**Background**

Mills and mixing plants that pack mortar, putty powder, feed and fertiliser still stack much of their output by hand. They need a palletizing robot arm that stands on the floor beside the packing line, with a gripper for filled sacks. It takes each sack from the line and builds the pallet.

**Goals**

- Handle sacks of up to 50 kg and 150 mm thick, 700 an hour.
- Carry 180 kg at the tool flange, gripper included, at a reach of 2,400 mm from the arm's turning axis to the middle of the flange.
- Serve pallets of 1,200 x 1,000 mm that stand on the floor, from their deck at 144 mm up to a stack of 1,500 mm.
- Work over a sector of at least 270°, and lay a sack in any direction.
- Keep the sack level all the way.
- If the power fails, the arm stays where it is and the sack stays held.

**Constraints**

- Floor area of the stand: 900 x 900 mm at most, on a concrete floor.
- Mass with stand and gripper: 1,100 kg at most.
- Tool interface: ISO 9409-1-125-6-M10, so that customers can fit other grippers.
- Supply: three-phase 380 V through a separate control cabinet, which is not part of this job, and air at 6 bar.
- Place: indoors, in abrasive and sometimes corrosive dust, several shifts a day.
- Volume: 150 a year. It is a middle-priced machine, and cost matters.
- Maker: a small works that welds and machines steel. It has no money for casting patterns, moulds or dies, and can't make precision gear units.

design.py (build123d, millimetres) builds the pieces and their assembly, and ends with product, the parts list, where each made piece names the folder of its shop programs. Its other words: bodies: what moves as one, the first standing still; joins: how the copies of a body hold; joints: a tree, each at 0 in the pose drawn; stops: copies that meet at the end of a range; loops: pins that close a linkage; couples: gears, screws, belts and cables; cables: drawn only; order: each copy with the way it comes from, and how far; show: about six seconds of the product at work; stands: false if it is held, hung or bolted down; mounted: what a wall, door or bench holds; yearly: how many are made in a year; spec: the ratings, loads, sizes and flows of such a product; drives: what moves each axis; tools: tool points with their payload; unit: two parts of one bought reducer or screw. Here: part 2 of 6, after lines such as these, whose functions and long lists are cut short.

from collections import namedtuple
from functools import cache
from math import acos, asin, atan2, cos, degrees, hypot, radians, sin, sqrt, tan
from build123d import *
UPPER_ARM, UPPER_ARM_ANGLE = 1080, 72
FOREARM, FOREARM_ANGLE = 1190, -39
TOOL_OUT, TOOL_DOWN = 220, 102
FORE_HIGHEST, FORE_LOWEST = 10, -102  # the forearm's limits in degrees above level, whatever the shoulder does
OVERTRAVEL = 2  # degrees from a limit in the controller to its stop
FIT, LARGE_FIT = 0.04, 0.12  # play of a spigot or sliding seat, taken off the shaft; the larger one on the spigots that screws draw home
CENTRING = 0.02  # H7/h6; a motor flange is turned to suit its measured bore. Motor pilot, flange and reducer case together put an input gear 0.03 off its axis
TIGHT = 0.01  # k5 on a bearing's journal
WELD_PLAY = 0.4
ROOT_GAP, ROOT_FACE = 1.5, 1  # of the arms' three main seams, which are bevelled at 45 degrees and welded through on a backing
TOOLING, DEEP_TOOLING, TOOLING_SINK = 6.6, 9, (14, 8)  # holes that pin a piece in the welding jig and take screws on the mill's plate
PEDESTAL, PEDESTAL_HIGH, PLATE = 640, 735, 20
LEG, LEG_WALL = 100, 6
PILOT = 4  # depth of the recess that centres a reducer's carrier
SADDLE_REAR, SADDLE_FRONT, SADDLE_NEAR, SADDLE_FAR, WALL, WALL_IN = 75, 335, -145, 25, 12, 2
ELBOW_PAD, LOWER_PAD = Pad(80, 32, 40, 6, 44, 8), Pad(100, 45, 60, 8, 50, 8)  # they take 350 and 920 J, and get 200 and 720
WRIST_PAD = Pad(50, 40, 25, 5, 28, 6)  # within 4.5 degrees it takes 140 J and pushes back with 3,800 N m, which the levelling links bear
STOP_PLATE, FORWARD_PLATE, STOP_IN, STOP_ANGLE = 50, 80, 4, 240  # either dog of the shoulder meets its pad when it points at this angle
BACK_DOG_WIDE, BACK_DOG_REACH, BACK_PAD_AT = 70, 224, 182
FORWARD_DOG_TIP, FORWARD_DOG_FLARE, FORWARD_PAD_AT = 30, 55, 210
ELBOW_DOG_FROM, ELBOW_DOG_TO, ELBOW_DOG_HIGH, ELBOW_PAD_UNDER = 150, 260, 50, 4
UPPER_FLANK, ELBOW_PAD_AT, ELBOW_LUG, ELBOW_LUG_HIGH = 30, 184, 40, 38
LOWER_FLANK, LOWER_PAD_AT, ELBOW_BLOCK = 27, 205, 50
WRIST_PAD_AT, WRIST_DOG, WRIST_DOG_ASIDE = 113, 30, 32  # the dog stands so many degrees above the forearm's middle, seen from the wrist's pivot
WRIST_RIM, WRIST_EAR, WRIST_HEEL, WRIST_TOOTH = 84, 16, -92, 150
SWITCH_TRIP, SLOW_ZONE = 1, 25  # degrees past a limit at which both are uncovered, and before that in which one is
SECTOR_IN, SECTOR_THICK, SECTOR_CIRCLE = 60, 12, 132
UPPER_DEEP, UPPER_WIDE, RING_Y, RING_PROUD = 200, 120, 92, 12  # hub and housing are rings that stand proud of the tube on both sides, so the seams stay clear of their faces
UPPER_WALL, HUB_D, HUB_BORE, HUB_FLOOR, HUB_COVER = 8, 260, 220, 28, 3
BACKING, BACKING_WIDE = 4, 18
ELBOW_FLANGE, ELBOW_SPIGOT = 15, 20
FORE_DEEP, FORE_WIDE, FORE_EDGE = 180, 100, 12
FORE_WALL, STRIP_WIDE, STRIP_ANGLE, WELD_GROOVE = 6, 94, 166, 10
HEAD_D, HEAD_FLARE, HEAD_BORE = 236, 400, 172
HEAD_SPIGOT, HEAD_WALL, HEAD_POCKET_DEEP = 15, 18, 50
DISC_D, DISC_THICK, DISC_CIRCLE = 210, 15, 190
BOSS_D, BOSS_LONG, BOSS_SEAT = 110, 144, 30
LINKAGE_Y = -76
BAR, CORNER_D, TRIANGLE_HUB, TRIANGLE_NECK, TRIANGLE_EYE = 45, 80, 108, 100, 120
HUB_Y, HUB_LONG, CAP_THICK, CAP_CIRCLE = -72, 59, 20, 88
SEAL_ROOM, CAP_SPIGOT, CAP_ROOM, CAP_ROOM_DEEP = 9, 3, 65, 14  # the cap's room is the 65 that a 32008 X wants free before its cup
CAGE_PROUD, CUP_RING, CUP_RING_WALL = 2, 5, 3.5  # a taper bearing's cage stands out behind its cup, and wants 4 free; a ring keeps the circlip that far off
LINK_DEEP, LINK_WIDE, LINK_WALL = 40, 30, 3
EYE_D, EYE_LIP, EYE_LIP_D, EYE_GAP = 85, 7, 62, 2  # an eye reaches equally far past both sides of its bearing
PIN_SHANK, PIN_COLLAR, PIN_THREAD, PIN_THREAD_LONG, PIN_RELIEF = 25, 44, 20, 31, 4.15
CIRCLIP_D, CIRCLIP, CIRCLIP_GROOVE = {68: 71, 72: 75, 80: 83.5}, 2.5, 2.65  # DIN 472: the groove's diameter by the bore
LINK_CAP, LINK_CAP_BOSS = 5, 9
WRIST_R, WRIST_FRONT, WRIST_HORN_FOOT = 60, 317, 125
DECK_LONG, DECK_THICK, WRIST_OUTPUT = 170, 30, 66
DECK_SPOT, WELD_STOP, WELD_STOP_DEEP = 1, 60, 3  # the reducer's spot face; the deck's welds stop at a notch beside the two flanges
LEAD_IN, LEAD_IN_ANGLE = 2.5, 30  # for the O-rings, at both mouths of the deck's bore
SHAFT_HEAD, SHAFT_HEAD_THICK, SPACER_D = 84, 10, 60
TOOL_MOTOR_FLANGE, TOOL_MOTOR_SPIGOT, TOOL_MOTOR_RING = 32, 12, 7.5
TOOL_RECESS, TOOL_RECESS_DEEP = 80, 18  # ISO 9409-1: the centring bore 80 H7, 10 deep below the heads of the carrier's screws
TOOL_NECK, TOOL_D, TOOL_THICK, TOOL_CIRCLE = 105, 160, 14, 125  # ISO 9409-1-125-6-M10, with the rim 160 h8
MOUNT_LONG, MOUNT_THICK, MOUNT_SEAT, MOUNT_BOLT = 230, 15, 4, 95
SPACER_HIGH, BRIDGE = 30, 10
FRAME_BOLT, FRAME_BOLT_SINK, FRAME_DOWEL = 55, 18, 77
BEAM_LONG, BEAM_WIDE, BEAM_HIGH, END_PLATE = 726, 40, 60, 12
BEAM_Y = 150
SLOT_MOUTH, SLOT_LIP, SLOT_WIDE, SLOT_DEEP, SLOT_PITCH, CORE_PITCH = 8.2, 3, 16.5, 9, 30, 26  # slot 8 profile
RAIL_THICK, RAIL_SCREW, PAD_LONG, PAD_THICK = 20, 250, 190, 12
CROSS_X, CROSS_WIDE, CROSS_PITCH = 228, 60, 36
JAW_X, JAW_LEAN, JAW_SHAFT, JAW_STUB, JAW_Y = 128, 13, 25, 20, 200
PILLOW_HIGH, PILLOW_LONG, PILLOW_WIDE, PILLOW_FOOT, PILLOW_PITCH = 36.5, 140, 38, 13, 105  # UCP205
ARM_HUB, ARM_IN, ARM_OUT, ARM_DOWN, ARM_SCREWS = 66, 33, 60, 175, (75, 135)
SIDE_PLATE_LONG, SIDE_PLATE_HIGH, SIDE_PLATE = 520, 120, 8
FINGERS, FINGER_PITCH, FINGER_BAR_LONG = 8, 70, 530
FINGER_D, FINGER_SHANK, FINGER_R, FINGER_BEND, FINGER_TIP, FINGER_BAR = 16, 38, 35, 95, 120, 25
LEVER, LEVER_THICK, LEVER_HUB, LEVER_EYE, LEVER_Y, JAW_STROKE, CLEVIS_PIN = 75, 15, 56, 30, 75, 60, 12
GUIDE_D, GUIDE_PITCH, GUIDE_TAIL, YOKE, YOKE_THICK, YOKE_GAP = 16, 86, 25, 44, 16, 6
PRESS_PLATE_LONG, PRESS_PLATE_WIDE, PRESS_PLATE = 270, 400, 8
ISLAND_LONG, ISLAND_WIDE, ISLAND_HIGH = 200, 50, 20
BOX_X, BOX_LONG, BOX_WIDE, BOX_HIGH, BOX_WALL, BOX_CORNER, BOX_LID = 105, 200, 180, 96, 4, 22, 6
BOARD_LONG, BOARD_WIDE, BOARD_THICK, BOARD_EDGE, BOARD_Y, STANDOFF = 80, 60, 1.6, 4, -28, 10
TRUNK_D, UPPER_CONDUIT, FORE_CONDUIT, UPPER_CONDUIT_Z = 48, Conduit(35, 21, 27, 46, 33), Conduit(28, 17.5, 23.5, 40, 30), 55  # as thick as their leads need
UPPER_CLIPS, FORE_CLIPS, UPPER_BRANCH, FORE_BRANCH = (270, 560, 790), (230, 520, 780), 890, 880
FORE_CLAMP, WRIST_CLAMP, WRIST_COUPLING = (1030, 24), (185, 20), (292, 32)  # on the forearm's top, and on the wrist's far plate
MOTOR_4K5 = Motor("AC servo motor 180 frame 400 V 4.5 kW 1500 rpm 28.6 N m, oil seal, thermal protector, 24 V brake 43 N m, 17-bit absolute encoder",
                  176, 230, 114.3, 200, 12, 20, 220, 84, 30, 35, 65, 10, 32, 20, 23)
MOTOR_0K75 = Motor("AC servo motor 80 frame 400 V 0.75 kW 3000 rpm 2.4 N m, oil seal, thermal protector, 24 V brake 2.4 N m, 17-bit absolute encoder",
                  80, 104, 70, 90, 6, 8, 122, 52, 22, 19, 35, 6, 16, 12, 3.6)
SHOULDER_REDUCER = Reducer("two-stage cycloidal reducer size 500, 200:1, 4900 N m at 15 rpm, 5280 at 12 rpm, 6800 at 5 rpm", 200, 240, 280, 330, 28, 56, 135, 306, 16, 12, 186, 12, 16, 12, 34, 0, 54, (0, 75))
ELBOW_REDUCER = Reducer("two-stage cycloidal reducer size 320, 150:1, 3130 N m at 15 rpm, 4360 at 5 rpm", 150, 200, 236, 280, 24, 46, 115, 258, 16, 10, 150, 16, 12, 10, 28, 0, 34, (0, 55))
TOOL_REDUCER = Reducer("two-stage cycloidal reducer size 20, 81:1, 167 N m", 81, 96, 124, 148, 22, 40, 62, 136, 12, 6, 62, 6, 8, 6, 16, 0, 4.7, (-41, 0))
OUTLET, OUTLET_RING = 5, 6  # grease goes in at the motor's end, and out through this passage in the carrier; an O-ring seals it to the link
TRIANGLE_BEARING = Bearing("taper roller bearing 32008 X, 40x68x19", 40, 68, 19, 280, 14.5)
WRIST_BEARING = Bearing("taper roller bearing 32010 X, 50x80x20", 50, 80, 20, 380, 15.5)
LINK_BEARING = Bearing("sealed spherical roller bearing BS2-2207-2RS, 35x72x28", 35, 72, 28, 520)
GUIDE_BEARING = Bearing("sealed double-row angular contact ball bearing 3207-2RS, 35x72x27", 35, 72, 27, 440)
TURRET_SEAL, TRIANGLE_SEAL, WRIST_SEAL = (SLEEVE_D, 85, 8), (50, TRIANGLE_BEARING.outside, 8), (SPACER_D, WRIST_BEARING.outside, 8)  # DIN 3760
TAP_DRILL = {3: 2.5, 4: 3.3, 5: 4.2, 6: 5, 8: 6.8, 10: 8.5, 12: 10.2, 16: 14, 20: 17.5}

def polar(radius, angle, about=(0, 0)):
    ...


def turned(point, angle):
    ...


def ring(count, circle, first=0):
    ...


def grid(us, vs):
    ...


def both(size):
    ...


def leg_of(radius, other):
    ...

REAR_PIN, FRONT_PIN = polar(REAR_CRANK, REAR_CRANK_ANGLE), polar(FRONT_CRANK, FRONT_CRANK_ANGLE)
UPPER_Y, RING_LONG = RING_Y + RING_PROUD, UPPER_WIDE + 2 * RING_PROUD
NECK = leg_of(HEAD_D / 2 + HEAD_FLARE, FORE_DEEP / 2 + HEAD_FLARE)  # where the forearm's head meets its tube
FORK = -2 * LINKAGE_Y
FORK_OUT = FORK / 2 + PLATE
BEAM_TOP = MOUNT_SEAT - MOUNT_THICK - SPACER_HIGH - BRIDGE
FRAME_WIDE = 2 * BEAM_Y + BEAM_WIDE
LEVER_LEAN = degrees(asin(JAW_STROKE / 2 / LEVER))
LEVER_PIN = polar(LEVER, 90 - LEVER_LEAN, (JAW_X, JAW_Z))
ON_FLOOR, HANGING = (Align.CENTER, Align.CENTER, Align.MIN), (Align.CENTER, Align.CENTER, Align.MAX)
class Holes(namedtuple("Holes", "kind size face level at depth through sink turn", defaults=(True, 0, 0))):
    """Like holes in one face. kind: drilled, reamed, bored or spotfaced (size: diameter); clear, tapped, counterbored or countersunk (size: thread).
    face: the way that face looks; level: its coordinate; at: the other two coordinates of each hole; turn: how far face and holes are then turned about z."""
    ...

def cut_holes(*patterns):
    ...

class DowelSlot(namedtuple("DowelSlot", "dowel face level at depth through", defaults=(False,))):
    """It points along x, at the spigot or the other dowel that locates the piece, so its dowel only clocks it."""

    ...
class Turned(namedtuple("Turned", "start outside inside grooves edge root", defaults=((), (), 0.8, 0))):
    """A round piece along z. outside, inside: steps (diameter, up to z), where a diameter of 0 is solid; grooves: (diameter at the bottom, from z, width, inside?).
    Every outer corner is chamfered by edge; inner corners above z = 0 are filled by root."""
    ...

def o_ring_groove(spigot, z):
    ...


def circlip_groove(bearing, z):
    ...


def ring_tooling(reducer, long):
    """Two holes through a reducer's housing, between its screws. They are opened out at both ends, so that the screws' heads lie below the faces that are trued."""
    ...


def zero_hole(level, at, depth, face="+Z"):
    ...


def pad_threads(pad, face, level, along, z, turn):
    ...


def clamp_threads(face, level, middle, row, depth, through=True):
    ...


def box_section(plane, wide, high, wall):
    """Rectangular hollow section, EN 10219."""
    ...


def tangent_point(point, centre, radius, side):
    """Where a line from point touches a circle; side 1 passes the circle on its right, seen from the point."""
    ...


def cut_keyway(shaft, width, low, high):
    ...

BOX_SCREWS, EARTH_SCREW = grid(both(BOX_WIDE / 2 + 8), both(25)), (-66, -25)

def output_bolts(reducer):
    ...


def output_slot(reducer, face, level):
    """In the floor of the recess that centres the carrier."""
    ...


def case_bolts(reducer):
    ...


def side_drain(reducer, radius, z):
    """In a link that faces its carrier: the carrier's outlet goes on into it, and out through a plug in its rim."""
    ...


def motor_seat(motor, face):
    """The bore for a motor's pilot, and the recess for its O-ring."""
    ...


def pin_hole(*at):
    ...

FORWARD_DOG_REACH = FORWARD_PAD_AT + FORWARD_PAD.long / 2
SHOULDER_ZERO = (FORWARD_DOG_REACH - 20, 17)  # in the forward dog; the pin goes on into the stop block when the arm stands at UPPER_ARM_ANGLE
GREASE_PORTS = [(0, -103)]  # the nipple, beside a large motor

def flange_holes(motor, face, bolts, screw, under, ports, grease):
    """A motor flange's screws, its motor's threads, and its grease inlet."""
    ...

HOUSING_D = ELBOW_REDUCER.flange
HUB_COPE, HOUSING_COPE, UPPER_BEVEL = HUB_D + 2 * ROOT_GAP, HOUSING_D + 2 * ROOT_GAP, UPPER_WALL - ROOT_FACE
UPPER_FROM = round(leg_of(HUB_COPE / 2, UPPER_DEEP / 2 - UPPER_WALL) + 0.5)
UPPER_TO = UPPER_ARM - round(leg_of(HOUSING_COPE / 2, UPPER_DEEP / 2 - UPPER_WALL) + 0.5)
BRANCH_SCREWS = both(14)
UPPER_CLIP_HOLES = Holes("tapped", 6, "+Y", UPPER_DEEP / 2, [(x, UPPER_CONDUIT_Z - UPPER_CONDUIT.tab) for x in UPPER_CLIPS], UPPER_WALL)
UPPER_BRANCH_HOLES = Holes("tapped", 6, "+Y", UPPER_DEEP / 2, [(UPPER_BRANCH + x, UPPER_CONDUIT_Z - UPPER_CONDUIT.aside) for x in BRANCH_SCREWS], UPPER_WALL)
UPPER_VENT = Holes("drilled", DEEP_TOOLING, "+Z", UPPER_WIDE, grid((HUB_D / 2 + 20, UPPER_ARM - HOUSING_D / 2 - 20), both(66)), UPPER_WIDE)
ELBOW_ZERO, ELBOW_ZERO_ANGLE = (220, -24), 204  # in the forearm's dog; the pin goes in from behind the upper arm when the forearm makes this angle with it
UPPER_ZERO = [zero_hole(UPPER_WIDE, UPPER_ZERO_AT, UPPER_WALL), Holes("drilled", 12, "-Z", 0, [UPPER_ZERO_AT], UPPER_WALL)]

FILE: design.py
def make_upper_arm_tube():
    """It is coped to hub and housing, with a root gap. Its broad walls are bevelled; its narrow ones end square, where the ring's own slope opens the groove."""
    with BuildPart() as tube:
        extrude(box_section(Plane.YZ.offset(UPPER_FROM).shift_origin((UPPER_FROM, 0, UPPER_WIDE / 2)), UPPER_DEEP, UPPER_WIDE, UPPER_WALL), UPPER_TO - UPPER_FROM)
        for x, cope in ((0, HUB_COPE), (UPPER_ARM, HOUSING_COPE)):
            with Locations((x, 0, 0)):
                Cylinder(cope / 2, UPPER_WIDE, align=ON_FLOOR, mode=Mode.SUBTRACT)
            with Locations(Pos(x, 0, 0) * Rot(0, 0, 90), Pos(x, 0, UPPER_WIDE) * Rot(180, 0, 90)):
                Cone(cope / 2 + UPPER_BEVEL, cope / 2, UPPER_BEVEL, align=ON_FLOOR, mode=Mode.SUBTRACT)
        cut_holes(UPPER_CLIP_HOLES, UPPER_BRANCH_HOLES, UPPER_VENT, *UPPER_ZERO)
    return tube.part


BACKING_WEB = (UPPER_DEEP - WELD_PLAY) / 2 - UPPER_WALL - 2 * BACKING
BACKING_LEG = (UPPER_WIDE - WELD_PLAY) / 2 - UPPER_WALL - 2 * BACKING


def backing_edges(ring_d):
    """How far from the ring's axis a backing's bends begin, its legs begin, and both end."""
    return leg_of(ring_d / 2, BACKING_WEB), leg_of(ring_d / 2, BACKING_WEB + BACKING), leg_of(ring_d / 2 + BACKING_WIDE, BACKING_WEB)


def backing_web(ring_d):
    with BuildSketch() as web:
        Circle(ring_d / 2 + BACKING_WIDE)
        Circle(ring_d / 2, mode=Mode.SUBTRACT)
        Rectangle(ring_d, 2 * BACKING_WEB, align=(Align.MIN, Align.CENTER), mode=Mode.INTERSECT)
    return web.sketch


def weld_backing(ring_d):
    """Two of these are tacked into the tube's end. They lie on the ring, and so set the root gap and close it from inside."""
    bend, leg, end = backing_edges(ring_d)
    with BuildPart() as backing:
        with BuildSketch(Plane.XZ.offset(-BACKING_WEB)):
            with Locations((bend, 0)):
                Rectangle(end - bend, BACKING, align=(Align.MIN, Align.MIN))
        revolve(axis=Axis((0, BACKING_WEB, 2 * BACKING), (1, 0, 0)), revolution_arc=90)
        with Locations((leg, BACKING_WEB + BACKING, 2 * BACKING)):
            Box(end - leg, BACKING, BACKING_LEG, align=Align.MIN)
        mirror(about=Plane.XZ)
        extrude(backing_web(ring_d), BACKING)
    return backing.part


def make_hub_backing():
    return weld_backing(HUB_D)


def make_housing_backing():
    return weld_backing(HOUSING_D)


COVER_SCREWS = ring(6, (HUB_D + HUB_BORE) / 2, 30)
HUB_RELIEF = (130, 10)
SHOULDER_HUB = Turned(0, [(HUB_D, RING_LONG)], [HUB_RELIEF, (0, HUB_FLOOR), (HUB_BORE, RING_LONG)], edge=1)
HUB_SEAT = Holes("bored", SHOULDER_REDUCER.carrier, "-Z", 0, [(0, 0)], PILOT, False)
HUB_TOOLING = Holes("drilled", TOOLING, "-Z", HUB_RELIEF[1], ring(4, 70), HUB_FLOOR - HUB_RELIEF[1])
HUB_BOLTS = Holes("clear", 16, "+Z", HUB_FLOOR, output_bolts(SHOULDER_REDUCER), HUB_FLOOR - PILOT)
HUB_DRAIN = side_drain(SHOULDER_REDUCER, HUB_D / 2, 16)
HUB_HOLES = [HUB_BOLTS, Holes("tapped", 6, "+Z", RING_LONG, COVER_SCREWS, 12, False)]
HUB_SLOT = output_slot(SHOULDER_REDUCER, "-Z", PILOT)


def make_shoulder_hub():
    with BuildPart() as hub:
        revolve(SHOULDER_HUB.section(), Axis.Z)
        cut_holes(HUB_SEAT, HUB_TOOLING, *HUB_HOLES, *HUB_DRAIN)
        extrude(HUB_SLOT.section(), -HUB_SLOT.depth, mode=Mode.SUBTRACT)
    return hub.part


def make_stop_dog():
    """It is welded on the hub where the hub's floor backs it."""
    with BuildPart() as dog:
        with BuildSketch():
            Rectangle(BACK_DOG_REACH, BACK_DOG_WIDE, align=(Align.MIN, Align.CENTER))
            Circle(HUB_D / 2, mode=Mode.SUBTRACT)
        extrude(amount=STOP_PLATE)
    return dog.part


DOG_ZERO = [Holes("drilled", 12, "-Z", 0, [SHOULDER_ZERO], FORWARD_PLATE / 2, False), zero_hole(FORWARD_PLATE, SHOULDER_ZERO, FORWARD_PLATE / 2)]


def make_forward_dog():
    """Its straight flank meets the pad; the other one flares, to spread the load over the hub's wall."""
    with BuildPart() as dog:
        with BuildSketch():
            Polygon((0, 0), (FORWARD_DOG_REACH, 0), (FORWARD_DOG_REACH, FORWARD_DOG_TIP), polar(HUB_D / 2 + 10, FORWARD_DOG_FLARE), align=None)
            Circle(HUB_D / 2, mode=Mode.SUBTRACT)
        extrude(amount=FORWARD_PLATE)
        cut_holes(*DOG_ZERO)
    return dog.part


def make_elbow_stop_block():
    """It is welded on the tube's near face, and ends the elbow's way down."""
    with BuildPart() as block:
        Box(LOWER_PAD.long, ELBOW_BLOCK, ELBOW_BLOCK, align=ON_FLOOR)
    return block.part


def make_elbow_stop_lug():
    """It is welded along the housing, reaches over the reducer's flange, and ends the elbow's way up."""
    root, tip = HOUSING_D / 2, ELBOW_PAD_AT + ELBOW_PAD.long / 2
    with BuildPart() as lug:
        with BuildSketch():
            Polygon((root, 10), (root + 10, -ELBOW_LUG_HIGH), (tip, -ELBOW_LUG_HIGH), (tip, 18), (root, 98), align=None)
        extrude(amount=ELBOW_LUG)
    return lug.part


HUB_COVER_HOLES = Holes("clear", 6, "+Z", HUB_COVER, COVER_SCREWS, HUB_COVER)


def make_hub_cover():
    with BuildPart() as cover:
        Cylinder(HUB_D / 2 - 1, HUB_COVER, align=ON_FLOOR)
        cut_holes(HUB_COVER_HOLES)
    return cover.part


ELBOW_FLANGE_BOLTS = ring(8, ELBOW_REDUCER.case_circle, 22.5)
ELBOW_HOUSING = Turned(0, [(HOUSING_D, RING_LONG)], [(ELBOW_REDUCER.spigot, RING_LONG)], edge=1)
HOUSING_TOOLING = ring_tooling(ELBOW_REDUCER, RING_LONG)
HOUSING_HOLES = [Holes("tapped", 10, "-Z", 0, case_bolts(ELBOW_REDUCER), 21, False), Holes("tapped", 10, "+Z", RING_LONG, ELBOW_FLANGE_BOLTS, 18, False)]


def make_elbow_housing():
    """One bore centres reducer and motor flange. It and both faces are cut on the welded and stress-relieved arm."""
    with BuildPart() as housing:
        revolve(ELBOW_HOUSING.section(), Axis.Z)
        cut_holes(*HOUSING_HOLES, *HOUSING_TOOLING)
    return housing.part


ELBOW_MOTOR_FLANGE = Turned(-ELBOW_SPIGOT, [(ELBOW_REDUCER.spigot - CENTRING, 0), (HOUSING_D, ELBOW_FLANGE)], motor_seat(MOTOR_4K5, ELBOW_FLANGE),
                            [o_ring_groove(ELBOW_REDUCER.spigot, -ELBOW_SPIGOT / 2)], 0.6)
ELBOW_FLANGE_HOLES = flange_holes(MOTOR_4K5, ELBOW_FLANGE, ELBOW_FLANGE_BOLTS, 10, -ELBOW_SPIGOT, GREASE_PORTS, 8)


def make_elbow_motor_flange():
    with BuildPart() as flange:
        revolve(ELBOW_MOTOR_FLANGE.section(), Axis.Z)
        cut_holes(*ELBOW_FLANGE_HOLES)
    return flange.part


# ======== Forearm ========

DISC_SCREWS = ring(8, DISC_CIRCLE, 22.5)
HEAD_BOLTS = Holes("clear", 12, "+Z", HUB_FLOOR, output_bolts(ELBOW_REDUCER), HUB_FLOOR - PILOT)
HEAD_CUP, HEAD_SEAT = Holes("bored", HEAD_BORE, "+Z", FORE_WIDE, [(0, 0)], FORE_WIDE - HUB_FLOOR, False), Holes("bored", ELBOW_REDUCER.carrier, "-Z", 0, [(0, 0)], PILOT, False)
HEAD_TOOLING = Holes("drilled", DEEP_TOOLING, "+Z", FORE_WIDE, grid([120], both(50)) + [(-97, 0)], FORE_WIDE)
HEAD_HOLES = [HEAD_BOLTS, Holes("tapped", 8, "+Z", FORE_WIDE, DISC_SCREWS, 18, False)]
HEAD_SLOT = output_slot(ELBOW_REDUCER, "-Z", PILOT)
HEAD_DRAIN = side_drain(ELBOW_REDUCER, HEAD_D / 2, 17)


def head_outline():
    """The round head flares into the depth of the tube."""
    blend = polar(HEAD_D / 2, degrees(atan2(FORE_DEEP / 2 + HEAD_FLARE, NECK)))
    with BuildSketch() as outline:
        with BuildLine():
            Line((NECK, -FORE_DEEP / 2), (NECK, FORE_DEEP / 2))
            RadiusArc((NECK, FORE_DEEP / 2), blend, HEAD_FLARE)
            ThreePointArc(blend, (-HEAD_D / 2, 0), (blend[0], -blend[1]))
            RadiusArc((blend[0], -blend[1]), (NECK, -FORE_DEEP / 2), HEAD_FLARE)
        make_face()
    return outline.sketch


HEAD_END, HEAD_BEVEL, FORE_FROM = NECK + HEAD_SPIGOT, FORE_WALL - ROOT_FACE, NECK + ROOT_GAP
SPIGOT_SECTION = FORE_DEEP - 2 * FORE_WALL - WELD_PLAY, FORE_WIDE - 2 * FORE_WALL - WELD_PLAY, FORE_WALL
POCKET_SECTION = FORE_DEEP - 2 * HEAD_WALL, FORE_WIDE - 2 * HEAD_WALL, FORE_EDGE


def across_forearm(x):
    return Plane.YZ.offset(x).shift_origin((x, 0, FORE_WIDE / 2))


def make_forearm_head():
    """Its spigot goes into the tube and backs the seam; its shoulder is bevelled, and a pocket thins it to three times the tube's wall."""
    with BuildPart() as head:
        extrude(head_outline(), FORE_WIDE, dir=(0, 0, 1))
        fillet(head.edges().filter_by(GeomType.CIRCLE), FORE_EDGE)
        chamfer(head.faces().sort_by(Axis.X)[-1].edges(), HEAD_BEVEL)
        with BuildSketch(across_forearm(NECK)):
            RectangleRounded(*SPIGOT_SECTION)
        extrude(amount=HEAD_SPIGOT)
        with BuildSketch(across_forearm(HEAD_END)):
            RectangleRounded(*POCKET_SECTION)
        extrude(amount=-HEAD_POCKET_DEEP, mode=Mode.SUBTRACT)
        cut_holes(HEAD_CUP, HEAD_SEAT, HEAD_TOOLING, *HEAD_HOLES, *HEAD_DRAIN)
        extrude(HEAD_SLOT.section(), -HEAD_SLOT.depth, mode=Mode.SUBTRACT)
    return head.part


ELBOW_PAD_THREADS = [pad_threads(LOWER_PAD, "+Y", -LOWER_PAD.high, LOWER_PAD_AT, ELBOW_PAD_UNDER + LOWER_PAD.wide / 2, LOWER_FLANK),
                     pad_threads(ELBOW_PAD, "-Y", ELBOW_LUG / 2 + ELBOW_PAD.high, ELBOW_PAD_AT, ELBOW_PAD_UNDER + ELBOW_PAD.wide / 2, -UPPER_FLANK)]
ELBOW_DOG_ZERO = zero_hole(ELBOW_DOG_HIGH, (ELBOW_ZERO[0], -ELBOW_ZERO[1]), ELBOW_DOG_HIGH)


def elbow_dog_flanks(x):
    """Where the lower and the upper pad's seat pass x."""
    return [x * tan(radians(seat.turn)) + seat.level / cos(radians(seat.turn)) for seat in ELBOW_PAD_THREADS]


def make_elbow_dog():
    """It is welded on the forearm's far face, once the head's seam is ground flush and tested, and has a pad on either flank."""
    with BuildPart() as dog:
        with BuildSketch():
            Polygon(*((ELBOW_DOG_FROM, y) for y in elbow_dog_flanks(ELBOW_DOG_FROM)), *((ELBOW_DOG_TO, y) for y in elbow_dog_flanks(ELBOW_DOG_TO)[::-1]), align=None)
        extrude(amount=ELBOW_DOG_HIGH)
        cut_holes(*ELBOW_PAD_THREADS, ELBOW_DOG_ZERO)
    return dog.part


WRIST_DOG_HIGH = FORK_OUT + (WRIST_PAD.wide - PLATE - FORE_WIDE) / 2


def make_wrist_dog():
    """It is welded on the forearm's far face, and swings round the wrist plate's rim from one pad to the other."""
    with BuildPart() as dog:
        Box(WRIST_PAD.long, WRIST_DOG, WRIST_DOG_HIGH, align=ON_FLOOR)
    return dog.part


NOSE_R = FORE_DEEP / 2 - FORE_WALL
FORE_CLIP_HOLES = Holes("tapped", 6, "+Y", FORE_DEEP / 2, [(x, FORE_WIDE / 2 - FORE_CONDUIT.tab) for x in FORE_CLIPS], FORE_WALL)
FORE_VENTS = Holes("drilled", DEEP_TOOLING, "+Z", FORE_WIDE, [polar(70, angle - FOREARM_ANGLE, (FOREARM, 0)) for angle in (-45, 0, 45)], FORE_WIDE)
FORE_BRANCH_HOLES = Holes("tapped", 6, "+Y", FORE_DEEP / 2, [(FORE_BRANCH + x, FORE_WIDE / 2 - FORE_CONDUIT.aside) for x in BRANCH_SCREWS], FORE_WALL)
FORE_CLAMP_HOLES = clamp_threads("+Y", FORE_DEEP / 2, FORE_CLAMP, 0, FORE_WALL)
SENSOR_SCREWS, SENSOR_TURNS = grid((-90, -102), [0]), (0, SLOW_ZONE)  # from the wrist's pivot
FORE_SENSOR_HOLES = Holes("tapped", 5, "-Z", 0, [polar(x, turn, (FOREARM, 0)) for turn in SENSOR_TURNS for x, _ in SENSOR_SCREWS], FORE_WALL)


def make_forearm_tube():
    """At the wrist its broad walls run out in a half circle; the narrow ones end in a groove for the weld."""
    with BuildPart() as tube:
        extrude(box_section(across_forearm(FORE_FROM), FORE_DEEP, FORE_WIDE, FORE_WALL), FOREARM + NOSE_R - FORE_FROM)
        with BuildSketch() as nose:
            Rectangle(FOREARM, 2 * FORE_DEEP, align=(Align.MIN, Align.CENTER))
            with Locations((FOREARM, 0)):
                Circle(NOSE_R)
            fillet(nose.vertices().filter_by(lambda v: abs(abs(v.Y) - NOSE_R) < 0.01), WELD_GROOVE)
            with Locations((FOREARM, 0)):
                Circle((BOSS_D + WELD_PLAY) / 2, mode=Mode.SUBTRACT)
        extrude(amount=FORE_WIDE, mode=Mode.INTERSECT)
        cut_holes(FORE_CLIP_HOLES, FORE_BRANCH_HOLES, FORE_CLAMP_HOLES, FORE_SENSOR_HOLES, FORE_VENTS)
    return tube.part


def make_nose_strip():
    with BuildPart() as strip:
        with BuildSketch(Plane.XZ):
            with Locations((NOSE_R, 0)):
                Rectangle(FORE_WALL, STRIP_WIDE, align=(Align.MIN, Align.CENTER))
        revolve(axis=Axis.Z, revolution_arc=STRIP_ANGLE)
    return strip.part


CUP_SEAT = WRIST_BEARING.outside - 0.03  # N7
BOSS_CIRCLIP = BOSS_LONG / 2 - BOSS_SEAT - CUP_RING - CIRCLIP
WRIST_BOSS = Turned(-BOSS_LONG / 2, [(BOSS_D, BOSS_LONG / 2)], [(CUP_SEAT, BOSS_LONG / 2)], [circlip_groove(WRIST_BEARING, z) for z in (BOSS_CIRCLIP, -BOSS_CIRCLIP - CIRCLIP_GROOVE)], 1)


def make_wrist_boss():
    """One bore takes both cups, each against a ring and a circlip."""
    with BuildPart() as boss:
        revolve(WRIST_BOSS.section(), Axis.Z)
    return boss.part


WRIST_CUP_RING, TRIANGLE_CUP_RING = (Turned(0, [(bearing.outside - LARGE_FIT, CUP_RING)], [(bearing.outside - 2 * CUP_RING_WALL, CUP_RING)], edge=0.3)
                                     for bearing in (WRIST_BEARING, TRIANGLE_BEARING))


def make_wrist_cup_ring():
    """Its bore of 73 is the shoulder that a 32010 X asks for."""
    with BuildPart() as cup_ring:
        revolve(WRIST_CUP_RING.section(), Axis.Z)
    return cup_ring.part


# ======== Triangle and links ========

TRUNNION_SEAT = -HUB_Y + SEAL_ROOM - FORE_WIDE / 2
TRUNNION_NUT = TRUNNION_SEAT + 2 * (TRIANGLE_BEARING.wide + CUP_RING) + CIRCLIP
TRUNNION_END = TRUNNION_NUT + 11
TRUNNION = Turned(-5, [(HEAD_BORE - LARGE_FIT, 0), (DISC_D, DISC_THICK), (TRIANGLE_SEAL[0], TRUNNION_SEAT), (TRIANGLE_BEARING.bore, TRUNNION_END)], grooves=[(37.7, TRUNNION_NUT - 3, 3, False)])
TRUNNION_SCREWS = Holes("countersunk", 8, "+Z", DISC_THICK, DISC_SCREWS, DISC_THICK)


def make_trunnion():
    with BuildPart() as trunnion:
        revolve(TRUNNION.section(), Axis.Z)
        cut_holes(TRUNNION_SCREWS)
    return trunnion.part


TRIANGLE_PINS = pin_hole(REAR_PIN, FRONT_PIN)


def make_triangle():
    with BuildPart() as triangle:
        with BuildSketch() as frame:
            for a, b in (((0, 0), REAR_PIN), ((0, 0), FRONT_PIN), (REAR_PIN, FRONT_PIN)):
                SlotCenterPoint(((a[0] + b[0]) / 2, (a[1] + b[1]) / 2), b, BAR)
            with Locations(REAR_PIN, FRONT_PIN):
                Circle(CORNER_D / 2)
            Circle(TRIANGLE_EYE / 2)
            fillet(frame.face().inner_wires()[0].vertices(), 5)
            Circle((TRIANGLE_NECK + WELD_PLAY) / 2, mode=Mode.SUBTRACT)
        extrude(amount=PLATE)
        cut_holes(TRIANGLE_PINS)
    return triangle.part


CAP_SCREWS = ring(6, CAP_CIRCLE)
HUB_CIRCLIP = SEAL_ROOM + TRIANGLE_BEARING.wide + CUP_RING
TRIANGLE_HUB_BODY = Turned(0, [(TRIANGLE_NECK, HUB_Y - LINKAGE_Y + PLATE), (TRIANGLE_HUB, HUB_LONG)], [(TRIANGLE_BEARING.outside, HUB_LONG)], [circlip_groove(TRIANGLE_BEARING, HUB_CIRCLIP)])
TRIANGLE_HUB_HOLES = Holes("tapped", 6, "+Z", HUB_LONG, CAP_SCREWS, 12, False)


def make_triangle_hub():
    """Both cups bear through a ring on the circlip in its bore, and the trunnion's locknut sets them; the nut stands clear of the hub's face, where a hook spanner takes it."""
    with BuildPart() as hub:
        revolve(TRIANGLE_HUB_BODY.section(), Axis.Z)
        cut_holes(TRIANGLE_HUB_HOLES)
    return hub.part


def make_triangle_cup_ring():
    """Its bore of 61 is the shoulder that a 32008 X asks for."""
    with BuildPart() as cup_ring:
        revolve(TRIANGLE_CUP_RING.section(), Axis.Z)
    return cup_ring.part


HUB_CAP = Turned(-CAP_SPIGOT, [(TRIANGLE_BEARING.outside - FIT, 0), (TRIANGLE_HUB, CAP_THICK)], [(CAP_ROOM, CAP_ROOM_DEEP), (0, CAP_THICK)], edge=0.4)
HUB_CAP_SCREWS = Holes("countersunk", 6, "+Z", CAP_THICK, CAP_SCREWS, CAP_THICK)


def make_hub_cap():
    with BuildPart() as cap:
        revolve(HUB_CAP.section(), Axis.Z)
        cut_holes(HUB_CAP_SCREWS)
    return cap.part


LINK_END = round(leg_of(EYE_D / 2, LINK_DEEP / 2 - LINK_WALL) + 0.5)


def link_vent(centres):
    return Holes("drilled", 4, "-Z", -LINK_WIDE / 2, [(centres / 2, 0)], LINK_WALL)


def link_tube(centres):
    with BuildPart() as tube:
        extrude(box_section(Plane.YZ.offset(LINK_END), LINK_DEEP, LINK_WIDE, LINK_WALL), centres - 2 * LINK_END)
        with Locations((0, 0, 0), (centres, 0, 0)):  # coped to its eyes
            Cylinder(EYE_D / 2, LINK_WIDE, mode=Mode.SUBTRACT)
        cut_holes(link_vent(centres))
    return tube.part


def make_rear_link_tube():
    return link_tube(UPPER_ARM)

def make_front_link_tube():
    return link_tube(FOREARM)


LINK_EYE, GUIDE_EYE = (Turned(0, [(EYE_D, bearing.wide + 2 * EYE_LIP)], [(EYE_LIP_D, EYE_LIP), (bearing.outside, bearing.wide + 2 * EYE_LIP)], [circlip_groove(bearing, EYE_LIP + bearing.wide)])
                       for bearing in (LINK_BEARING, GUIDE_BEARING))


def make_link_eye():
    """At the triangle: its spherical bearing takes up what the link's two pins are out of parallel."""
    with BuildPart() as eye:
        revolve(LINK_EYE.section(), Axis.Z)
    return eye.part


def make_guide_eye():
    """At turret and wrist: its double-row bearing takes moment, and so keeps the link from rolling."""
    with BuildPart() as eye:
        revolve(GUIDE_EYE.section(), Axis.Z)
    return eye.part


PIN_SEAT = EYE_GAP + EYE_LIP
PIN_END = PIN_SEAT + GUIDE_BEARING.wide - 0.5
LINK_PIN = Turned(-PLATE - PIN_THREAD_LONG, [(PIN_THREAD, PIN_RELIEF - PLATE), (PIN_SHANK - FIT, 0), (PIN_COLLAR, PIN_SEAT), (LINK_BEARING.bore + TIGHT, PIN_END)],
                  grooves=[(16.4, -PLATE, PIN_RELIEF, False)])
PIN_SCREW = Holes("tapped", 10, "+Z", PIN_END, [(0, 0)], 18, False)


def make_link_pin():
    with BuildPart() as pin:
        revolve(LINK_PIN.section(), Axis.Z)
        cut_holes(PIN_SCREW)
    return pin.part


LINK_CAP_BODY = Turned(0, [(PIN_COLLAR, LINK_CAP_BOSS), (EYE_D, LINK_CAP_BOSS + LINK_CAP)], edge=1)
LINK_CAP_SCREW = Holes("countersunk", 10, "+Z", LINK_CAP_BOSS + LINK_CAP, [(0, 0)], LINK_CAP_BOSS + LINK_CAP)


def make_link_cap():
    with BuildPart() as cap:
        revolve(LINK_CAP_BODY.section(), Axis.Z)
        cut_holes(LINK_CAP_SCREW)
    return cap.part


# ======== Wrist. Its plates are drawn about the pivot. ========

WRIST_HORN_HOLES = [Holes("bored", WRIST_BEARING.bore, "+Z", PLATE, [(0, 0)], PLATE), pin_hole(FRONT_PIN)]
WRIST_HORN_TOOLING = Holes("drilled", TOOLING, "+Z", PLATE, ring(3, 73), PLATE)
WRIST_PLATE_BORE = Holes("bored", SPACER_D, "+Z", PLATE, [(0, 0)], PLATE)
WRIST_PLATE_TOOLING = Holes("drilled", TOOLING, "+Z", PLATE, ring(3, 90), PLATE)


def make_wrist_horn():
    crown, foot = WRIST_FRONT - FRONT_PIN[0], (WRIST_HORN_FOOT, WRIST_R)
    top = tangent_point(foot, FRONT_PIN, crown, -1)
    with BuildPart() as horn:
        with BuildSketch():
            with BuildLine():
                Polyline((0, -WRIST_R), (WRIST_FRONT, -WRIST_R), (WRIST_FRONT, FRONT_PIN[1]))
                RadiusArc((WRIST_FRONT, FRONT_PIN[1]), top, -crown)
                Polyline(top, foot, (0, WRIST_R))
                CenterArc((0, 0), WRIST_R, 90, 180)
            make_face()
        extrude(amount=PLATE, dir=(0, 0, 1))
        cut_holes(*WRIST_HORN_HOLES, WRIST_HORN_TOOLING)
    return horn.part


WRIST_PAD_SEAT = WRIST_DOG / 2 + WRIST_PAD.high
WRIST_PAD_THREADS = [pad_threads(WRIST_PAD, face, way * WRIST_PAD_SEAT, WRIST_PAD_AT, PLATE / 2, 180 + limit + way * OVERTRAVEL - WRIST_DOG_ASIDE)
                     for face, way, limit in (("-Y", 1, FORE_HIGHEST), ("+Y", -1, FORE_LOWEST))]
SECTOR = 180 + FORE_LOWEST - SWITCH_TRIP + SLOW_ZONE, 180 + FORE_HIGHEST + SWITCH_TRIP
SECTOR_SCREWS = [polar(SECTOR_CIRCLE / 2, angle) for angle in (SECTOR[0] + 15, SECTOR[1] - 15)]
WRIST_SECTOR_HOLES = Holes("clear", 6, "-Z", 0, SECTOR_SCREWS, PLATE)
WRIST_CLAMP_HOLES = clamp_threads("-Z", 0, WRIST_CLAMP, 90, 12, False)
COUPLING_SCREWS = both(20)
WRIST_COUPLING_HOLES = Holes("tapped", 5, "-Z", 0, [polar(aside, 90, WRIST_COUPLING) for aside in COUPLING_SCREWS], 10, False)


def make_wrist_plate():
    """The wrist stays level, so the pads on its ear and in its notch end the forearm's way up and down, whatever shoulder and elbow do."""
    root, tip = leg_of(WRIST_RIM, WRIST_PAD_SEAT), WRIST_PAD_AT + WRIST_PAD.long / 2 + 2
    ear, notch = ([turned((along, seat.level), seat.turn) for along in (root, tip)] for seat in WRIST_PAD_THREADS)
    with BuildPart() as plate:
        with BuildSketch():
            with BuildLine():
                Polyline(*ear, turned((tip, WRIST_PAD_SEAT + WRIST_EAR), WRIST_PAD_THREADS[0].turn), (WRIST_HEEL, -WRIST_R),
                         (WRIST_FRONT, -WRIST_R), (WRIST_FRONT, WRIST_R), (WRIST_TOOTH, WRIST_R), *notch[::-1])
                ThreePointArc(notch[0], (0, WRIST_RIM), ear[0])
            make_face()
        extrude(amount=PLATE, dir=(0, 0, 1))
        cut_holes(WRIST_PLATE_BORE, WRIST_PLATE_TOOLING, WRIST_SECTOR_HOLES, WRIST_CLAMP_HOLES, WRIST_COUPLING_HOLES, *WRIST_PAD_THREADS)
    return plate.part


SECTOR_THREADS = Holes("tapped", 6, "-Z", 0, SECTOR_SCREWS, SECTOR_THICK)


def make_switch_sector():
    """It is screwed inside the wrist plate. It covers both limit switches in the middle of the forearm's range, one near either limit, and none beyond."""
    with BuildPart() as sector:
        with BuildSketch(Plane.XZ.rotated((0, 0, SECTOR[0]))):
            ring_section(SECTOR_IN, WRIST_RIM, 0, SECTOR_THICK)
        revolve(axis=Axis.Z, revolution_arc=SECTOR[1] - SECTOR[0])
        cut_holes(SECTOR_THREADS)
    return sector.part


TOOL_FLANGE_BOLTS = ring(6, TOOL_REDUCER.case_circle)
DECK_SEAT = Holes("spotfaced", TOOL_REDUCER.flange + 1, "-Z", 0, [(0, 0)], DECK_SPOT, False)
DECK_BORE = Holes("bored", TOOL_REDUCER.spigot, "-Z", DECK_SPOT, [(0, 0)], DECK_THICK - DECK_SPOT)
DECK_HOLES = [Holes("tapped", 6, "-Z", DECK_SPOT, case_bolts(TOOL_REDUCER), 14, False), Holes("tapped", 6, "+Z", DECK_THICK, TOOL_FLANGE_BOLTS, 15, False)]
TOOL_ZERO = (-68, -58)  # the pin goes on into the mount plate when the gripper lies along the arm
DECK_TOOLING = Holes("drilled", TOOLING, "+Z", DECK_THICK, [turned(TOOL_ZERO, 180), *((way * TOOL_ZERO[0], -way * TOOL_ZERO[1]) for way in (1, -1))], DECK_THICK)
DECK_ZERO = zero_hole(DECK_THICK, TOOL_ZERO, DECK_THICK)


def deck_outline():
    """Four fillet welds of 55 on each side carry it; between them, where the two flanges come close to the fork, its edge stands back and is not welded."""
    with BuildSketch() as outline:
        Rectangle(DECK_LONG, FORK)
        with Locations(*grid([0], both(FORK / 2))):
            Rectangle(WELD_STOP, 2 * WELD_STOP_DEEP, mode=Mode.SUBTRACT)
    return outline.sketch


def make_wrist_deck():
    bore, mouth = TOOL_REDUCER.spigot / 2, TOOL_REDUCER.spigot / 2 + LEAD_IN * tan(radians(LEAD_IN_ANGLE))
    with BuildPart() as deck:
        extrude(deck_outline(), DECK_THICK)
        cut_holes(DECK_SEAT, DECK_BORE, *DECK_HOLES, DECK_TOOLING, DECK_ZERO)
        with Locations(Pos(0, 0, DECK_SPOT), Pos(0, 0, DECK_THICK) * Rot(180, 0, 0)):
            Cone(mouth, bore, LEAD_IN, align=ON_FLOOR, mode=Mode.SUBTRACT)
    return deck.part


def make_wrist_wall():
    with BuildPart() as wall:
        Box(FORK, 2 * WRIST_R, WALL, align=ON_FLOOR)
    return wall.part


SPACER_FROM = BOSS_LONG / 2 - BOSS_SEAT + WRIST_BEARING.wide
WRIST_NUT = -FORK_OUT - 1
WRIST_SHAFT = Turned(WRIST_NUT - 14, [(WRIST_BEARING.bore - 0.02, FORK_OUT), (SHAFT_HEAD, FORK_OUT + SHAFT_HEAD_THICK)], grooves=[(47.7, WRIST_NUT, 3, False)], edge=1)
WRIST_SHAFT_SCREW = Holes("tapped", 12, "+Z", FORK_OUT + SHAFT_HEAD_THICK, [(0, 0)], 20, False)


def make_wrist_shaft():
    """The thread in its head takes a puller, and a screw keeps it clean."""
    with BuildPart() as shaft:
        revolve(WRIST_SHAFT.section(), Axis.Z)
        cut_holes(WRIST_SHAFT_SCREW)
    return shaft.part


WRIST_SPACER = Turned(0, [(SPACER_D - FIT, FORK / 2 - SPACER_FROM)], [(WRIST_BEARING.bore + 0.05, FORK / 2 - SPACER_FROM)], edge=0.6)
WRIST_SLEEVE = Turned(0, [(SPACER_D - FIT, -WRIST_NUT - SPACER_FROM)], [(WRIST_BEARING.bore + 0.05, -WRIST_NUT - SPACER_FROM)], edge=0.6)


def make_wrist_spacer():
    with BuildPart() as spacer:
        revolve(WRIST_SPACER.section(), Axis.Z)
    return spacer.part


def make_wrist_sleeve():
    """It slides in the far plate, so that the locknut sets the bearings without bending the fork."""
    with BuildPart() as sleeve:
        revolve(WRIST_SLEEVE.section(), Axis.Z)
    return sleeve.part


TOOL_MOTOR_BODY = Turned(-TOOL_MOTOR_SPIGOT, [(TOOL_REDUCER.spigot - CENTRING, 0), (TOOL_REDUCER.flange, TOOL_MOTOR_FLANGE)], [(110, 8), *motor_seat(MOTOR_0K75, TOOL_MOTOR_FLANGE)],
                         [o_ring_groove(TOOL_REDUCER.spigot, -TOOL_MOTOR_RING)], 0.6)
TOOL_MOTOR_HOLES = flange_holes(MOTOR_0K75, TOOL_MOTOR_FLANGE, TOOL_FLANGE_BOLTS, 6, 8, [(50, 0)], 6)


def make_tool_motor_flange():
    with BuildPart() as flange:
        revolve(TOOL_MOTOR_BODY.section(), Axis.Z)
        cut_holes(*TOOL_MOTOR_HOLES)
    return flange.part


TOOL_LONG = TOOL_DOWN - WRIST_OUTPUT
TOOL_BOLTS, TOOL_DOWEL = ring(6, TOOL_CIRCLE, 30), [(TOOL_CIRCLE / 2, 0)]
TOOL_FLANGE = Turned(0, [(TOOL_D - FIT, TOOL_THICK), (TOOL_NECK, TOOL_LONG + PILOT)], [(TOOL_RECESS, TOOL_RECESS_DEEP), (0, TOOL_LONG), (TOOL_REDUCER.carrier, TOOL_LONG + PILOT)])
TOOL_CARRIER_BOLTS = Holes("clear", 8, "-Z", TOOL_RECESS_DEEP, output_bolts(TOOL_REDUCER), TOOL_LONG - TOOL_RECESS_DEEP)
TOOL_HOLES = [Holes("tapped", 10, "-Z", 0, TOOL_BOLTS, TOOL_THICK), Holes("reamed", 10, "-Z", 0, TOOL_DOWEL, TOOL_THICK)]  # ISO 9409-1-125-6-M10
TOOL_SLOT = output_slot(TOOL_REDUCER, "+Z", TOOL_LONG)
TOOL_DRAIN_Z = 27
TOOL_DRAIN = [Holes("tapped", 6, "-X", -TOOL_NECK / 2, [(0, TOOL_DRAIN_Z)], 10, False), Holes("drilled", OUTLET, "+Z", TOOL_LONG, [TOOL_REDUCER.outlet], TOOL_LONG - TOOL_DRAIN_Z, False)]


def make_tool_flange():
    with BuildPart() as flange:
        revolve(TOOL_FLANGE.section(), Axis.Z)
        cut_holes(TOOL_CARRIER_BOLTS, *TOOL_HOLES, *TOOL_DRAIN)
        extrude(TOOL_SLOT.section(), -TOOL_SLOT.depth, mode=Mode.SUBTRACT)
    return flange.part


# ======== Gripper ========

FRAME_BOLTS = grid(both(FRAME_BOLT), both(BEAM_Y))
MOUNT_FLOOR = MOUNT_THICK - MOUNT_SEAT
GRIPPER_BOLTS = Holes("clear", 10, "+Z", MOUNT_THICK, grid(both(MOUNT_BOLT), both(BEAM_Y)), MOUNT_THICK)
GRIPPER_DOWELS = grid(both(FRAME_DOWEL), [-BEAM_Y])
MOUNT_DOWEL = Holes("reamed", 8, "+Z", MOUNT_THICK, GRIPPER_DOWELS[:1], MOUNT_THICK)
MOUNT_SLOT = DowelSlot(MOUNT_DOWEL.size, "+Z", MOUNT_THICK, GRIPPER_DOWELS[1], MOUNT_THICK, True)
MOUNT_RECESS = Holes("bored", TOOL_D + LARGE_FIT - FIT, "+Z", MOUNT_THICK, [(0, 0)], MOUNT_SEAT, False)  # F7, as the standard fixes the rim
MOUNT_HOLES = [GRIPPER_BOLTS, MOUNT_DOWEL, Holes("clear", 10, "+Z", MOUNT_FLOOR, TOOL_BOLTS, MOUNT_FLOOR), Holes("reamed", 10, "+Z", MOUNT_FLOOR, TOOL_DOWEL, MOUNT_FLOOR),
               zero_hole(MOUNT_THICK, TOOL_ZERO, MOUNT_THICK)]


def make_mount_plate():
    with BuildPart() as plate:
        with BuildSketch():
            RectangleRounded(MOUNT_LONG, FRAME_WIDE, 6)
        extrude(amount=MOUNT_THICK)
        cut_holes(MOUNT_RECESS, *MOUNT_HOLES)
        extrude(MOUNT_SLOT.section(), -MOUNT_SLOT.depth, mode=Mode.SUBTRACT)
    return plate.part


SPACER_BOLTS = Holes("counterbored", 10, "+Z", SPACER_HIGH, grid(both(FRAME_BOLT), [0]), SPACER_HIGH, sink=FRAME_BOLT_SINK)
SPACER_HOLES = [SPACER_BOLTS, Holes("tapped", 10, "+Z", SPACER_HIGH, grid(both(MOUNT_BOLT), [0]), SPACER_HIGH), Holes("reamed", 8, "+Z", SPACER_HIGH, grid(both(FRAME_DOWEL), [0]), SPACER_HIGH)]


def make_spacer_block():
    """Its sunk screws hold the gripper's frame together, so the gripper comes off the mount plate as one unit, and goes back on two dowels."""
    with BuildPart() as block:
        Box(MOUNT_LONG, BEAM_WIDE, SPACER_HIGH, align=ON_FLOOR)
        cut_holes(*SPACER_HOLES)
    return block.part


PRESS_SCREWS, GUIDES, YOKE_SCREWS = grid(both(18), both(52)), grid([0], both(GUIDE_PITCH / 2)), grid(both(14), both(50))
BRIDGE_CYLINDER = Holes("clear", 8, "+Z", BRIDGE, PRESS_SCREWS, BRIDGE)
BRIDGE_GUIDES = Holes("drilled", GUIDE_D + 2, "+Z", BRIDGE, GUIDES, BRIDGE)
BRIDGE_HOLES = [Holes("clear", 10, "+Z", BRIDGE, FRAME_BOLTS, BRIDGE), BRIDGE_CYLINDER]


def make_press_bridge():
    with BuildPart() as bridge:
        with BuildSketch():
            RectangleRounded(MOUNT_LONG, FRAME_WIDE, 6)
        extrude(amount=BRIDGE)
        cut_holes(*BRIDGE_HOLES, BRIDGE_GUIDES)
    return bridge.part


BEAM_BOLTS = Holes("clear", 10, "+Z", BEAM_HIGH / 2, grid(both(FRAME_BOLT), [0]), BEAM_HIGH)
BEAM_ENDS = [Holes("tapped", 8, face, way * BEAM_LONG / 2, grid([0], both(CORE_PITCH / 2)), 22) for face, way in (("+X", 1), ("-X", -1))]


def beam_section():
    """Aluminium profile 40 x 60 with six slots of size 8."""
    mouths = [Location((0, way * BEAM_HIGH / 2), 90 - 90 * way) for way in (1, -1)]
    mouths += [Location((way * BEAM_WIDE / 2, z), -90 * way) for way in (1, -1) for z in both(SLOT_PITCH / 2)]
    half = [(SLOT_MOUTH / 2, 1), (SLOT_MOUTH / 2, -SLOT_LIP), (SLOT_WIDE / 2, -SLOT_LIP), (SLOT_WIDE / 2, 3 - SLOT_DEEP), (SLOT_WIDE / 2 - 3, -SLOT_DEEP)]
    with BuildSketch() as section:
        RectangleRounded(BEAM_WIDE, BEAM_HIGH, 2)
        with Locations(*mouths):
            Polygon(*[(-x, y) for x, y in half], *half[::-1], align=None, mode=Mode.SUBTRACT)
        with Locations(*grid([0], both(CORE_PITCH / 2))):
            Circle(TAP_DRILL[8] / 2, mode=Mode.SUBTRACT)
        RectangleRounded(26, 9, 2, mode=Mode.SUBTRACT)
    return section.sketch


def make_gripper_beam():
    with BuildPart() as beam:
        extrude(Plane.YZ * beam_section(), BEAM_LONG / 2, both=True)
        cut_holes(BEAM_BOLTS, *BEAM_ENDS)
    return beam.part


RAIL_SCREWS = Holes("clear", 8, "-Z", 0, grid(both(RAIL_SCREW), [0]), RAIL_THICK)
PILLOW_BOLTS = grid(both(PILLOW_PITCH / 2), [0])
RAIL_HOLES = [RAIL_SCREWS, Holes("tapped", 10, "-Z", 0, [(x, 0) for x in both(FRAME_BOLT)] + [(x + u, 0) for x in both(JAW_X) for u, _ in PILLOW_BOLTS], RAIL_THICK)]


def make_gripper_rail():
    with BuildPart() as rail:
        Box(BEAM_LONG, BEAM_WIDE, RAIL_THICK, align=ON_FLOOR)
        cut_holes(*RAIL_HOLES)
    return rail.part


END_PLATE_SCREWS = Holes("countersunk", 8, "+Z", END_PLATE, grid(both(BEAM_Y), both(CORE_PITCH / 2)), END_PLATE)


def make_end_plate():
    with BuildPart() as plate:
        Box(FRAME_WIDE, BEAM_HIGH, END_PLATE, align=ON_FLOOR)
        cut_holes(END_PLATE_SCREWS)
    return plate.part


BEARING_PAD_HOLES = Holes("clear", 10, "+Z", PAD_THICK, PILLOW_BOLTS, PAD_THICK)


def make_bearing_pad():
    with BuildPart() as pad:
        Box(PAD_LONG, BEAM_WIDE, PAD_THICK, align=ON_FLOOR)
        cut_holes(BEARING_PAD_HOLES)
    return pad.part


ISLAND_SCREWS, SWITCH_SCREWS = grid([12], both(ISLAND_LONG / 2 - 7)), grid([0], both(26))
CROSS_SCREWS = Holes("clear", 8, "+Z", BRIDGE, grid(both(CROSS_PITCH / 2), both(BEAM_Y)), BRIDGE)
CROSS_BRACKET = Holes("countersunk", 8, "+Z", BRIDGE, grid(both(CROSS_PITCH / 2), [LEVER_Y]), BRIDGE)
CROSS_UNIT = Holes("tapped", 5, "+Z", BRIDGE, ISLAND_SCREWS + SWITCH_SCREWS, BRIDGE)


def make_cross_plate():
    """It carries a jaw cylinder's bracket below, and the valve island or the pressure switch on top."""
    with BuildPart() as plate:
        Box(CROSS_WIDE, FRAME_WIDE, BRIDGE, align=ON_FLOOR)
        cut_holes(CROSS_SCREWS, CROSS_BRACKET, CROSS_UNIT)
    return plate.part


BRACKET_DROP = BEAM_TOP - LEVER_PIN[1]
BRACKET_PIN = Holes("reamed", CLEVIS_PIN, "+Z", LEVER_THICK, [(0, 0)], LEVER_THICK)
BRACKET_THREADS = Holes("tapped", 8, "+Y", BRACKET_DROP, grid(both(CROSS_PITCH / 2), [LEVER_THICK / 2]), 17, False)


def make_cylinder_bracket():
    shoulders = [(way * 26, BRACKET_DROP - 24) for way in (1, -1)]
    with BuildPart() as bracket:
        with BuildSketch():
            Polygon(tangent_point(shoulders[0], (0, 0), LEVER_EYE / 2, -1), shoulders[0], (26, BRACKET_DROP), (-26, BRACKET_DROP), shoulders[1],
                    tangent_point(shoulders[1], (0, 0), LEVER_EYE / 2, 1), align=None)
            Circle(LEVER_EYE / 2)
        extrude(amount=LEVER_THICK)
        cut_holes(BRACKET_PIN, BRACKET_THREADS)
    return bracket.part


JAW_END = JAW_Y + PLATE - 1
JAW_SHAFT_BODY = Turned(-JAW_END, [(JAW_STUB - 0.02, -JAW_Y), (JAW_SHAFT - FIT, JAW_Y), (JAW_STUB - 0.02, JAW_END)], edge=0.6)
JAW_SHAFT_ENDS = [Holes("tapped", 8, face, way * JAW_END, [(0, 0)], 16, False) for face, way in (("+Z", 1), ("-Z", -1))]
Key = namedtuple("Key", "wide high long deep shaft")
LEVER_KEY, ARM_KEY = Key(8, 7, 25, 4, JAW_SHAFT), Key(6, 6, 18, 3.5, JAW_STUB)  # DIN 6885
ARM_KEY_Z = JAW_Y + 0.5
JAW_KEYWAYS = [(LEVER_KEY, LEVER_Y, LEVER_KEY.long), *((ARM_KEY, way * (ARM_KEY_Z + 13), 26) for way in (1, -1))]  # key, middle and length; those of the arms run out at the ends


def make_jaw_shaft():
    with BuildPart() as shaft:
        revolve(JAW_SHAFT_BODY.section(), Axis.Z)
        cut_holes(*JAW_SHAFT_ENDS)
        for key, z, long in JAW_KEYWAYS:
            with BuildSketch(Plane.YZ.offset(key.shaft / 2 - key.deep)):
                with Locations((0, z)):
                    SlotOverall(long, key.wide, rotation=90)
            extrude(amount=key.deep, mode=Mode.SUBTRACT)
    return shaft.part


LEVER_EYE_AT = polar(LEVER, 90 - LEVER_LEAN - JAW_LEAN)
LEVER_HOLES = [Holes("reamed", JAW_SHAFT, "+Z", LEVER_THICK, [(0, 0)], LEVER_THICK), Holes("reamed", CLEVIS_PIN, "+Z", LEVER_THICK, [LEVER_EYE_AT], LEVER_THICK)]
LEVER_SET_SCREW = Holes("tapped", 6, "-X", -LEVER_HUB / 2, [(0, LEVER_THICK / 2)], (LEVER_HUB - JAW_SHAFT) / 2 + 1)


def make_jaw_lever():
    with BuildPart() as lever:
        with BuildSketch():
            lean = degrees(acos((LEVER_HUB - LEVER_EYE) / 2 / LEVER))
            right, left = (90 - LEVER_LEAN - JAW_LEAN + way * lean for way in (-1, 1))
            Polygon(polar(LEVER_HUB / 2, right), polar(LEVER_EYE / 2, right, LEVER_EYE_AT), polar(LEVER_EYE / 2, left, LEVER_EYE_AT), polar(LEVER_HUB / 2, left), align=None)
            Circle(LEVER_HUB / 2)
            with Locations(LEVER_EYE_AT):
                Circle(LEVER_EYE / 2)
        extrude(amount=LEVER_THICK)
        cut_holes(*LEVER_HOLES, LEVER_SET_SCREW)
        cut_keyway(JAW_SHAFT, LEVER_KEY.wide, 0, LEVER_THICK)
    return lever.part


ARM_MIDDLE = (ARM_IN + ARM_OUT) / 2
ARM_BORE = Holes("reamed", JAW_STUB, "+Z", PLATE, [(0, 0)], PLATE)
ARM_PLATE_HOLES = Holes("clear", 8, "+X", ARM_OUT, [(-v, PLATE / 2) for v in ARM_SCREWS], ARM_OUT - ARM_IN)
ARM_BAR_THREAD = Holes("tapped", 10, "-Y", -ARM_DOWN, [(ARM_MIDDLE, PLATE / 2)], 24, False)


def make_swing_arm():
    shoulder, armpit = (ARM_OUT - 10, 10), (ARM_IN, -42)
    with BuildPart() as arm:
        with BuildSketch() as outline:
            Polygon(tangent_point(armpit, (0, 0), ARM_HUB / 2, -1), armpit, (ARM_IN, -ARM_DOWN), (ARM_OUT, -ARM_DOWN), (ARM_OUT, -45), shoulder,
                    tangent_point(shoulder, (0, 0), ARM_HUB / 2, 1), align=None)
            Circle(ARM_HUB / 2)
            fillet([outline.vertices().sort_by_distance((*p, 0))[0] for p in (shoulder, armpit)], 10)
        extrude(amount=PLATE)
        cut_holes(ARM_BORE, ARM_PLATE_HOLES, ARM_BAR_THREAD)
        cut_keyway(JAW_STUB, ARM_KEY.wide, 0, PLATE)
    return arm.part


ARM_Y = JAW_Y + PLATE / 2
SIDE_PLATE_SCREWS = Holes("countersunk", 8, "+Z", SIDE_PLATE, grid(both(ARM_Y), [v + ARM_DOWN - SIDE_PLATE_HIGH / 2 for v, _ in ARM_PLATE_HOLES.at]), SIDE_PLATE)


def make_side_plate():
    with BuildPart() as plate:
        with BuildSketch():
            RectangleRounded(SIDE_PLATE_LONG, SIDE_PLATE_HIGH, 15)
        extrude(amount=SIDE_PLATE)
        cut_holes(SIDE_PLATE_SCREWS)
    return plate.part


FINGER_AT = [(k - (FINGERS - 1) / 2) * FINGER_PITCH for k in range(FINGERS)]
FINGER_BAR_SCREWS = Holes("clear", 10, "+Z", FINGER_BAR, grid([0], both(ARM_Y)), FINGER_BAR)
FINGER_BAR_HOLES = [FINGER_BAR_SCREWS, Holes("drilled", FINGER_D, "+Z", FINGER_BAR, grid([0], FINGER_AT), FINGER_BAR)]


def make_finger_bar():
    with BuildPart() as bar:
        Box(FINGER_BAR, FINGER_BAR_LONG, FINGER_BAR, align=ON_FLOOR)
        cut_holes(*FINGER_BAR_HOLES)
    return bar.part


FINGER_CHAMFER = 3


def make_finger():
    with BuildPart() as finger:
        with BuildLine() as path:
            shank = Line((0, 0), (0, -FINGER_SHANK))
            bend = JernArc(shank @ 1, shank % 1, FINGER_R, -FINGER_BEND)
            Line(bend @ 1, bend @ 1 + (bend % 1) * FINGER_TIP)
        with BuildSketch(Plane.XZ):
            Circle(FINGER_D / 2)
        sweep(path=path.wire())
        chamfer(finger.faces().filter_by(GeomType.PLANE).edges(), FINGER_CHAMFER)
    return finger.part


PRESS_PLATE_SCREWS = Holes("countersunk", 8, "-Z", 0, YOKE_SCREWS, PRESS_PLATE)


def make_press_plate():
    """Drawn up, it leaves 180 above the fingers, for a sack of 50 kg."""
    with BuildPart() as plate:
        with BuildSketch():
            RectangleRounded(PRESS_PLATE_LONG, PRESS_PLATE_WIDE, 20)
        extrude(amount=PRESS_PLATE)
        cut_holes(PRESS_PLATE_SCREWS)
    return plate.part


HOSE_BRACKET_WIDE, HOSE_BRACKET_HIGH, HOSE_BRACKET = 36, 76, 6
HOSE_BRACKET_SCREWS = Holes("clear", 8, "+Z", HOSE_BRACKET, [(0, (BEAM_HIGH + way * SLOT_PITCH) / 2) for way in (1, -1)], HOSE_BRACKET)
HOSE_BRACKET_CLIP = Holes("tapped", 5, "+Z", HOSE_BRACKET, [(0, HOSE_BRACKET_HIGH - 9)], HOSE_BRACKET)


def make_hose_bracket():
    with BuildPart() as bracket:
        with BuildSketch():
            RectangleRounded(HOSE_BRACKET_WIDE, HOSE_BRACKET_HIGH, 4, align=(Align.CENTER, Align.MIN))
        extrude(amount=HOSE_BRACKET)
        cut_holes(HOSE_BRACKET_SCREWS, HOSE_BRACKET_CLIP)
    return bracket.part


# ======== Connector box and board ========

BOX_RAIL_Y = (BOX_LONG - LEG) / 2
BOARD_SCREWS = grid(both(BOARD_LONG / 2 - BOARD_EDGE), both(BOARD_WIDE / 2 - BOARD_EDGE))
BOX_FEET, BOX_EARTH = (Holes("clear", 6, "+Z", BOX_WALL, [(x, BOX_RAIL_Y + y) for x, y in at], BOX_WALL) for at in (BOX_SCREWS, [EARTH_SCREW]))
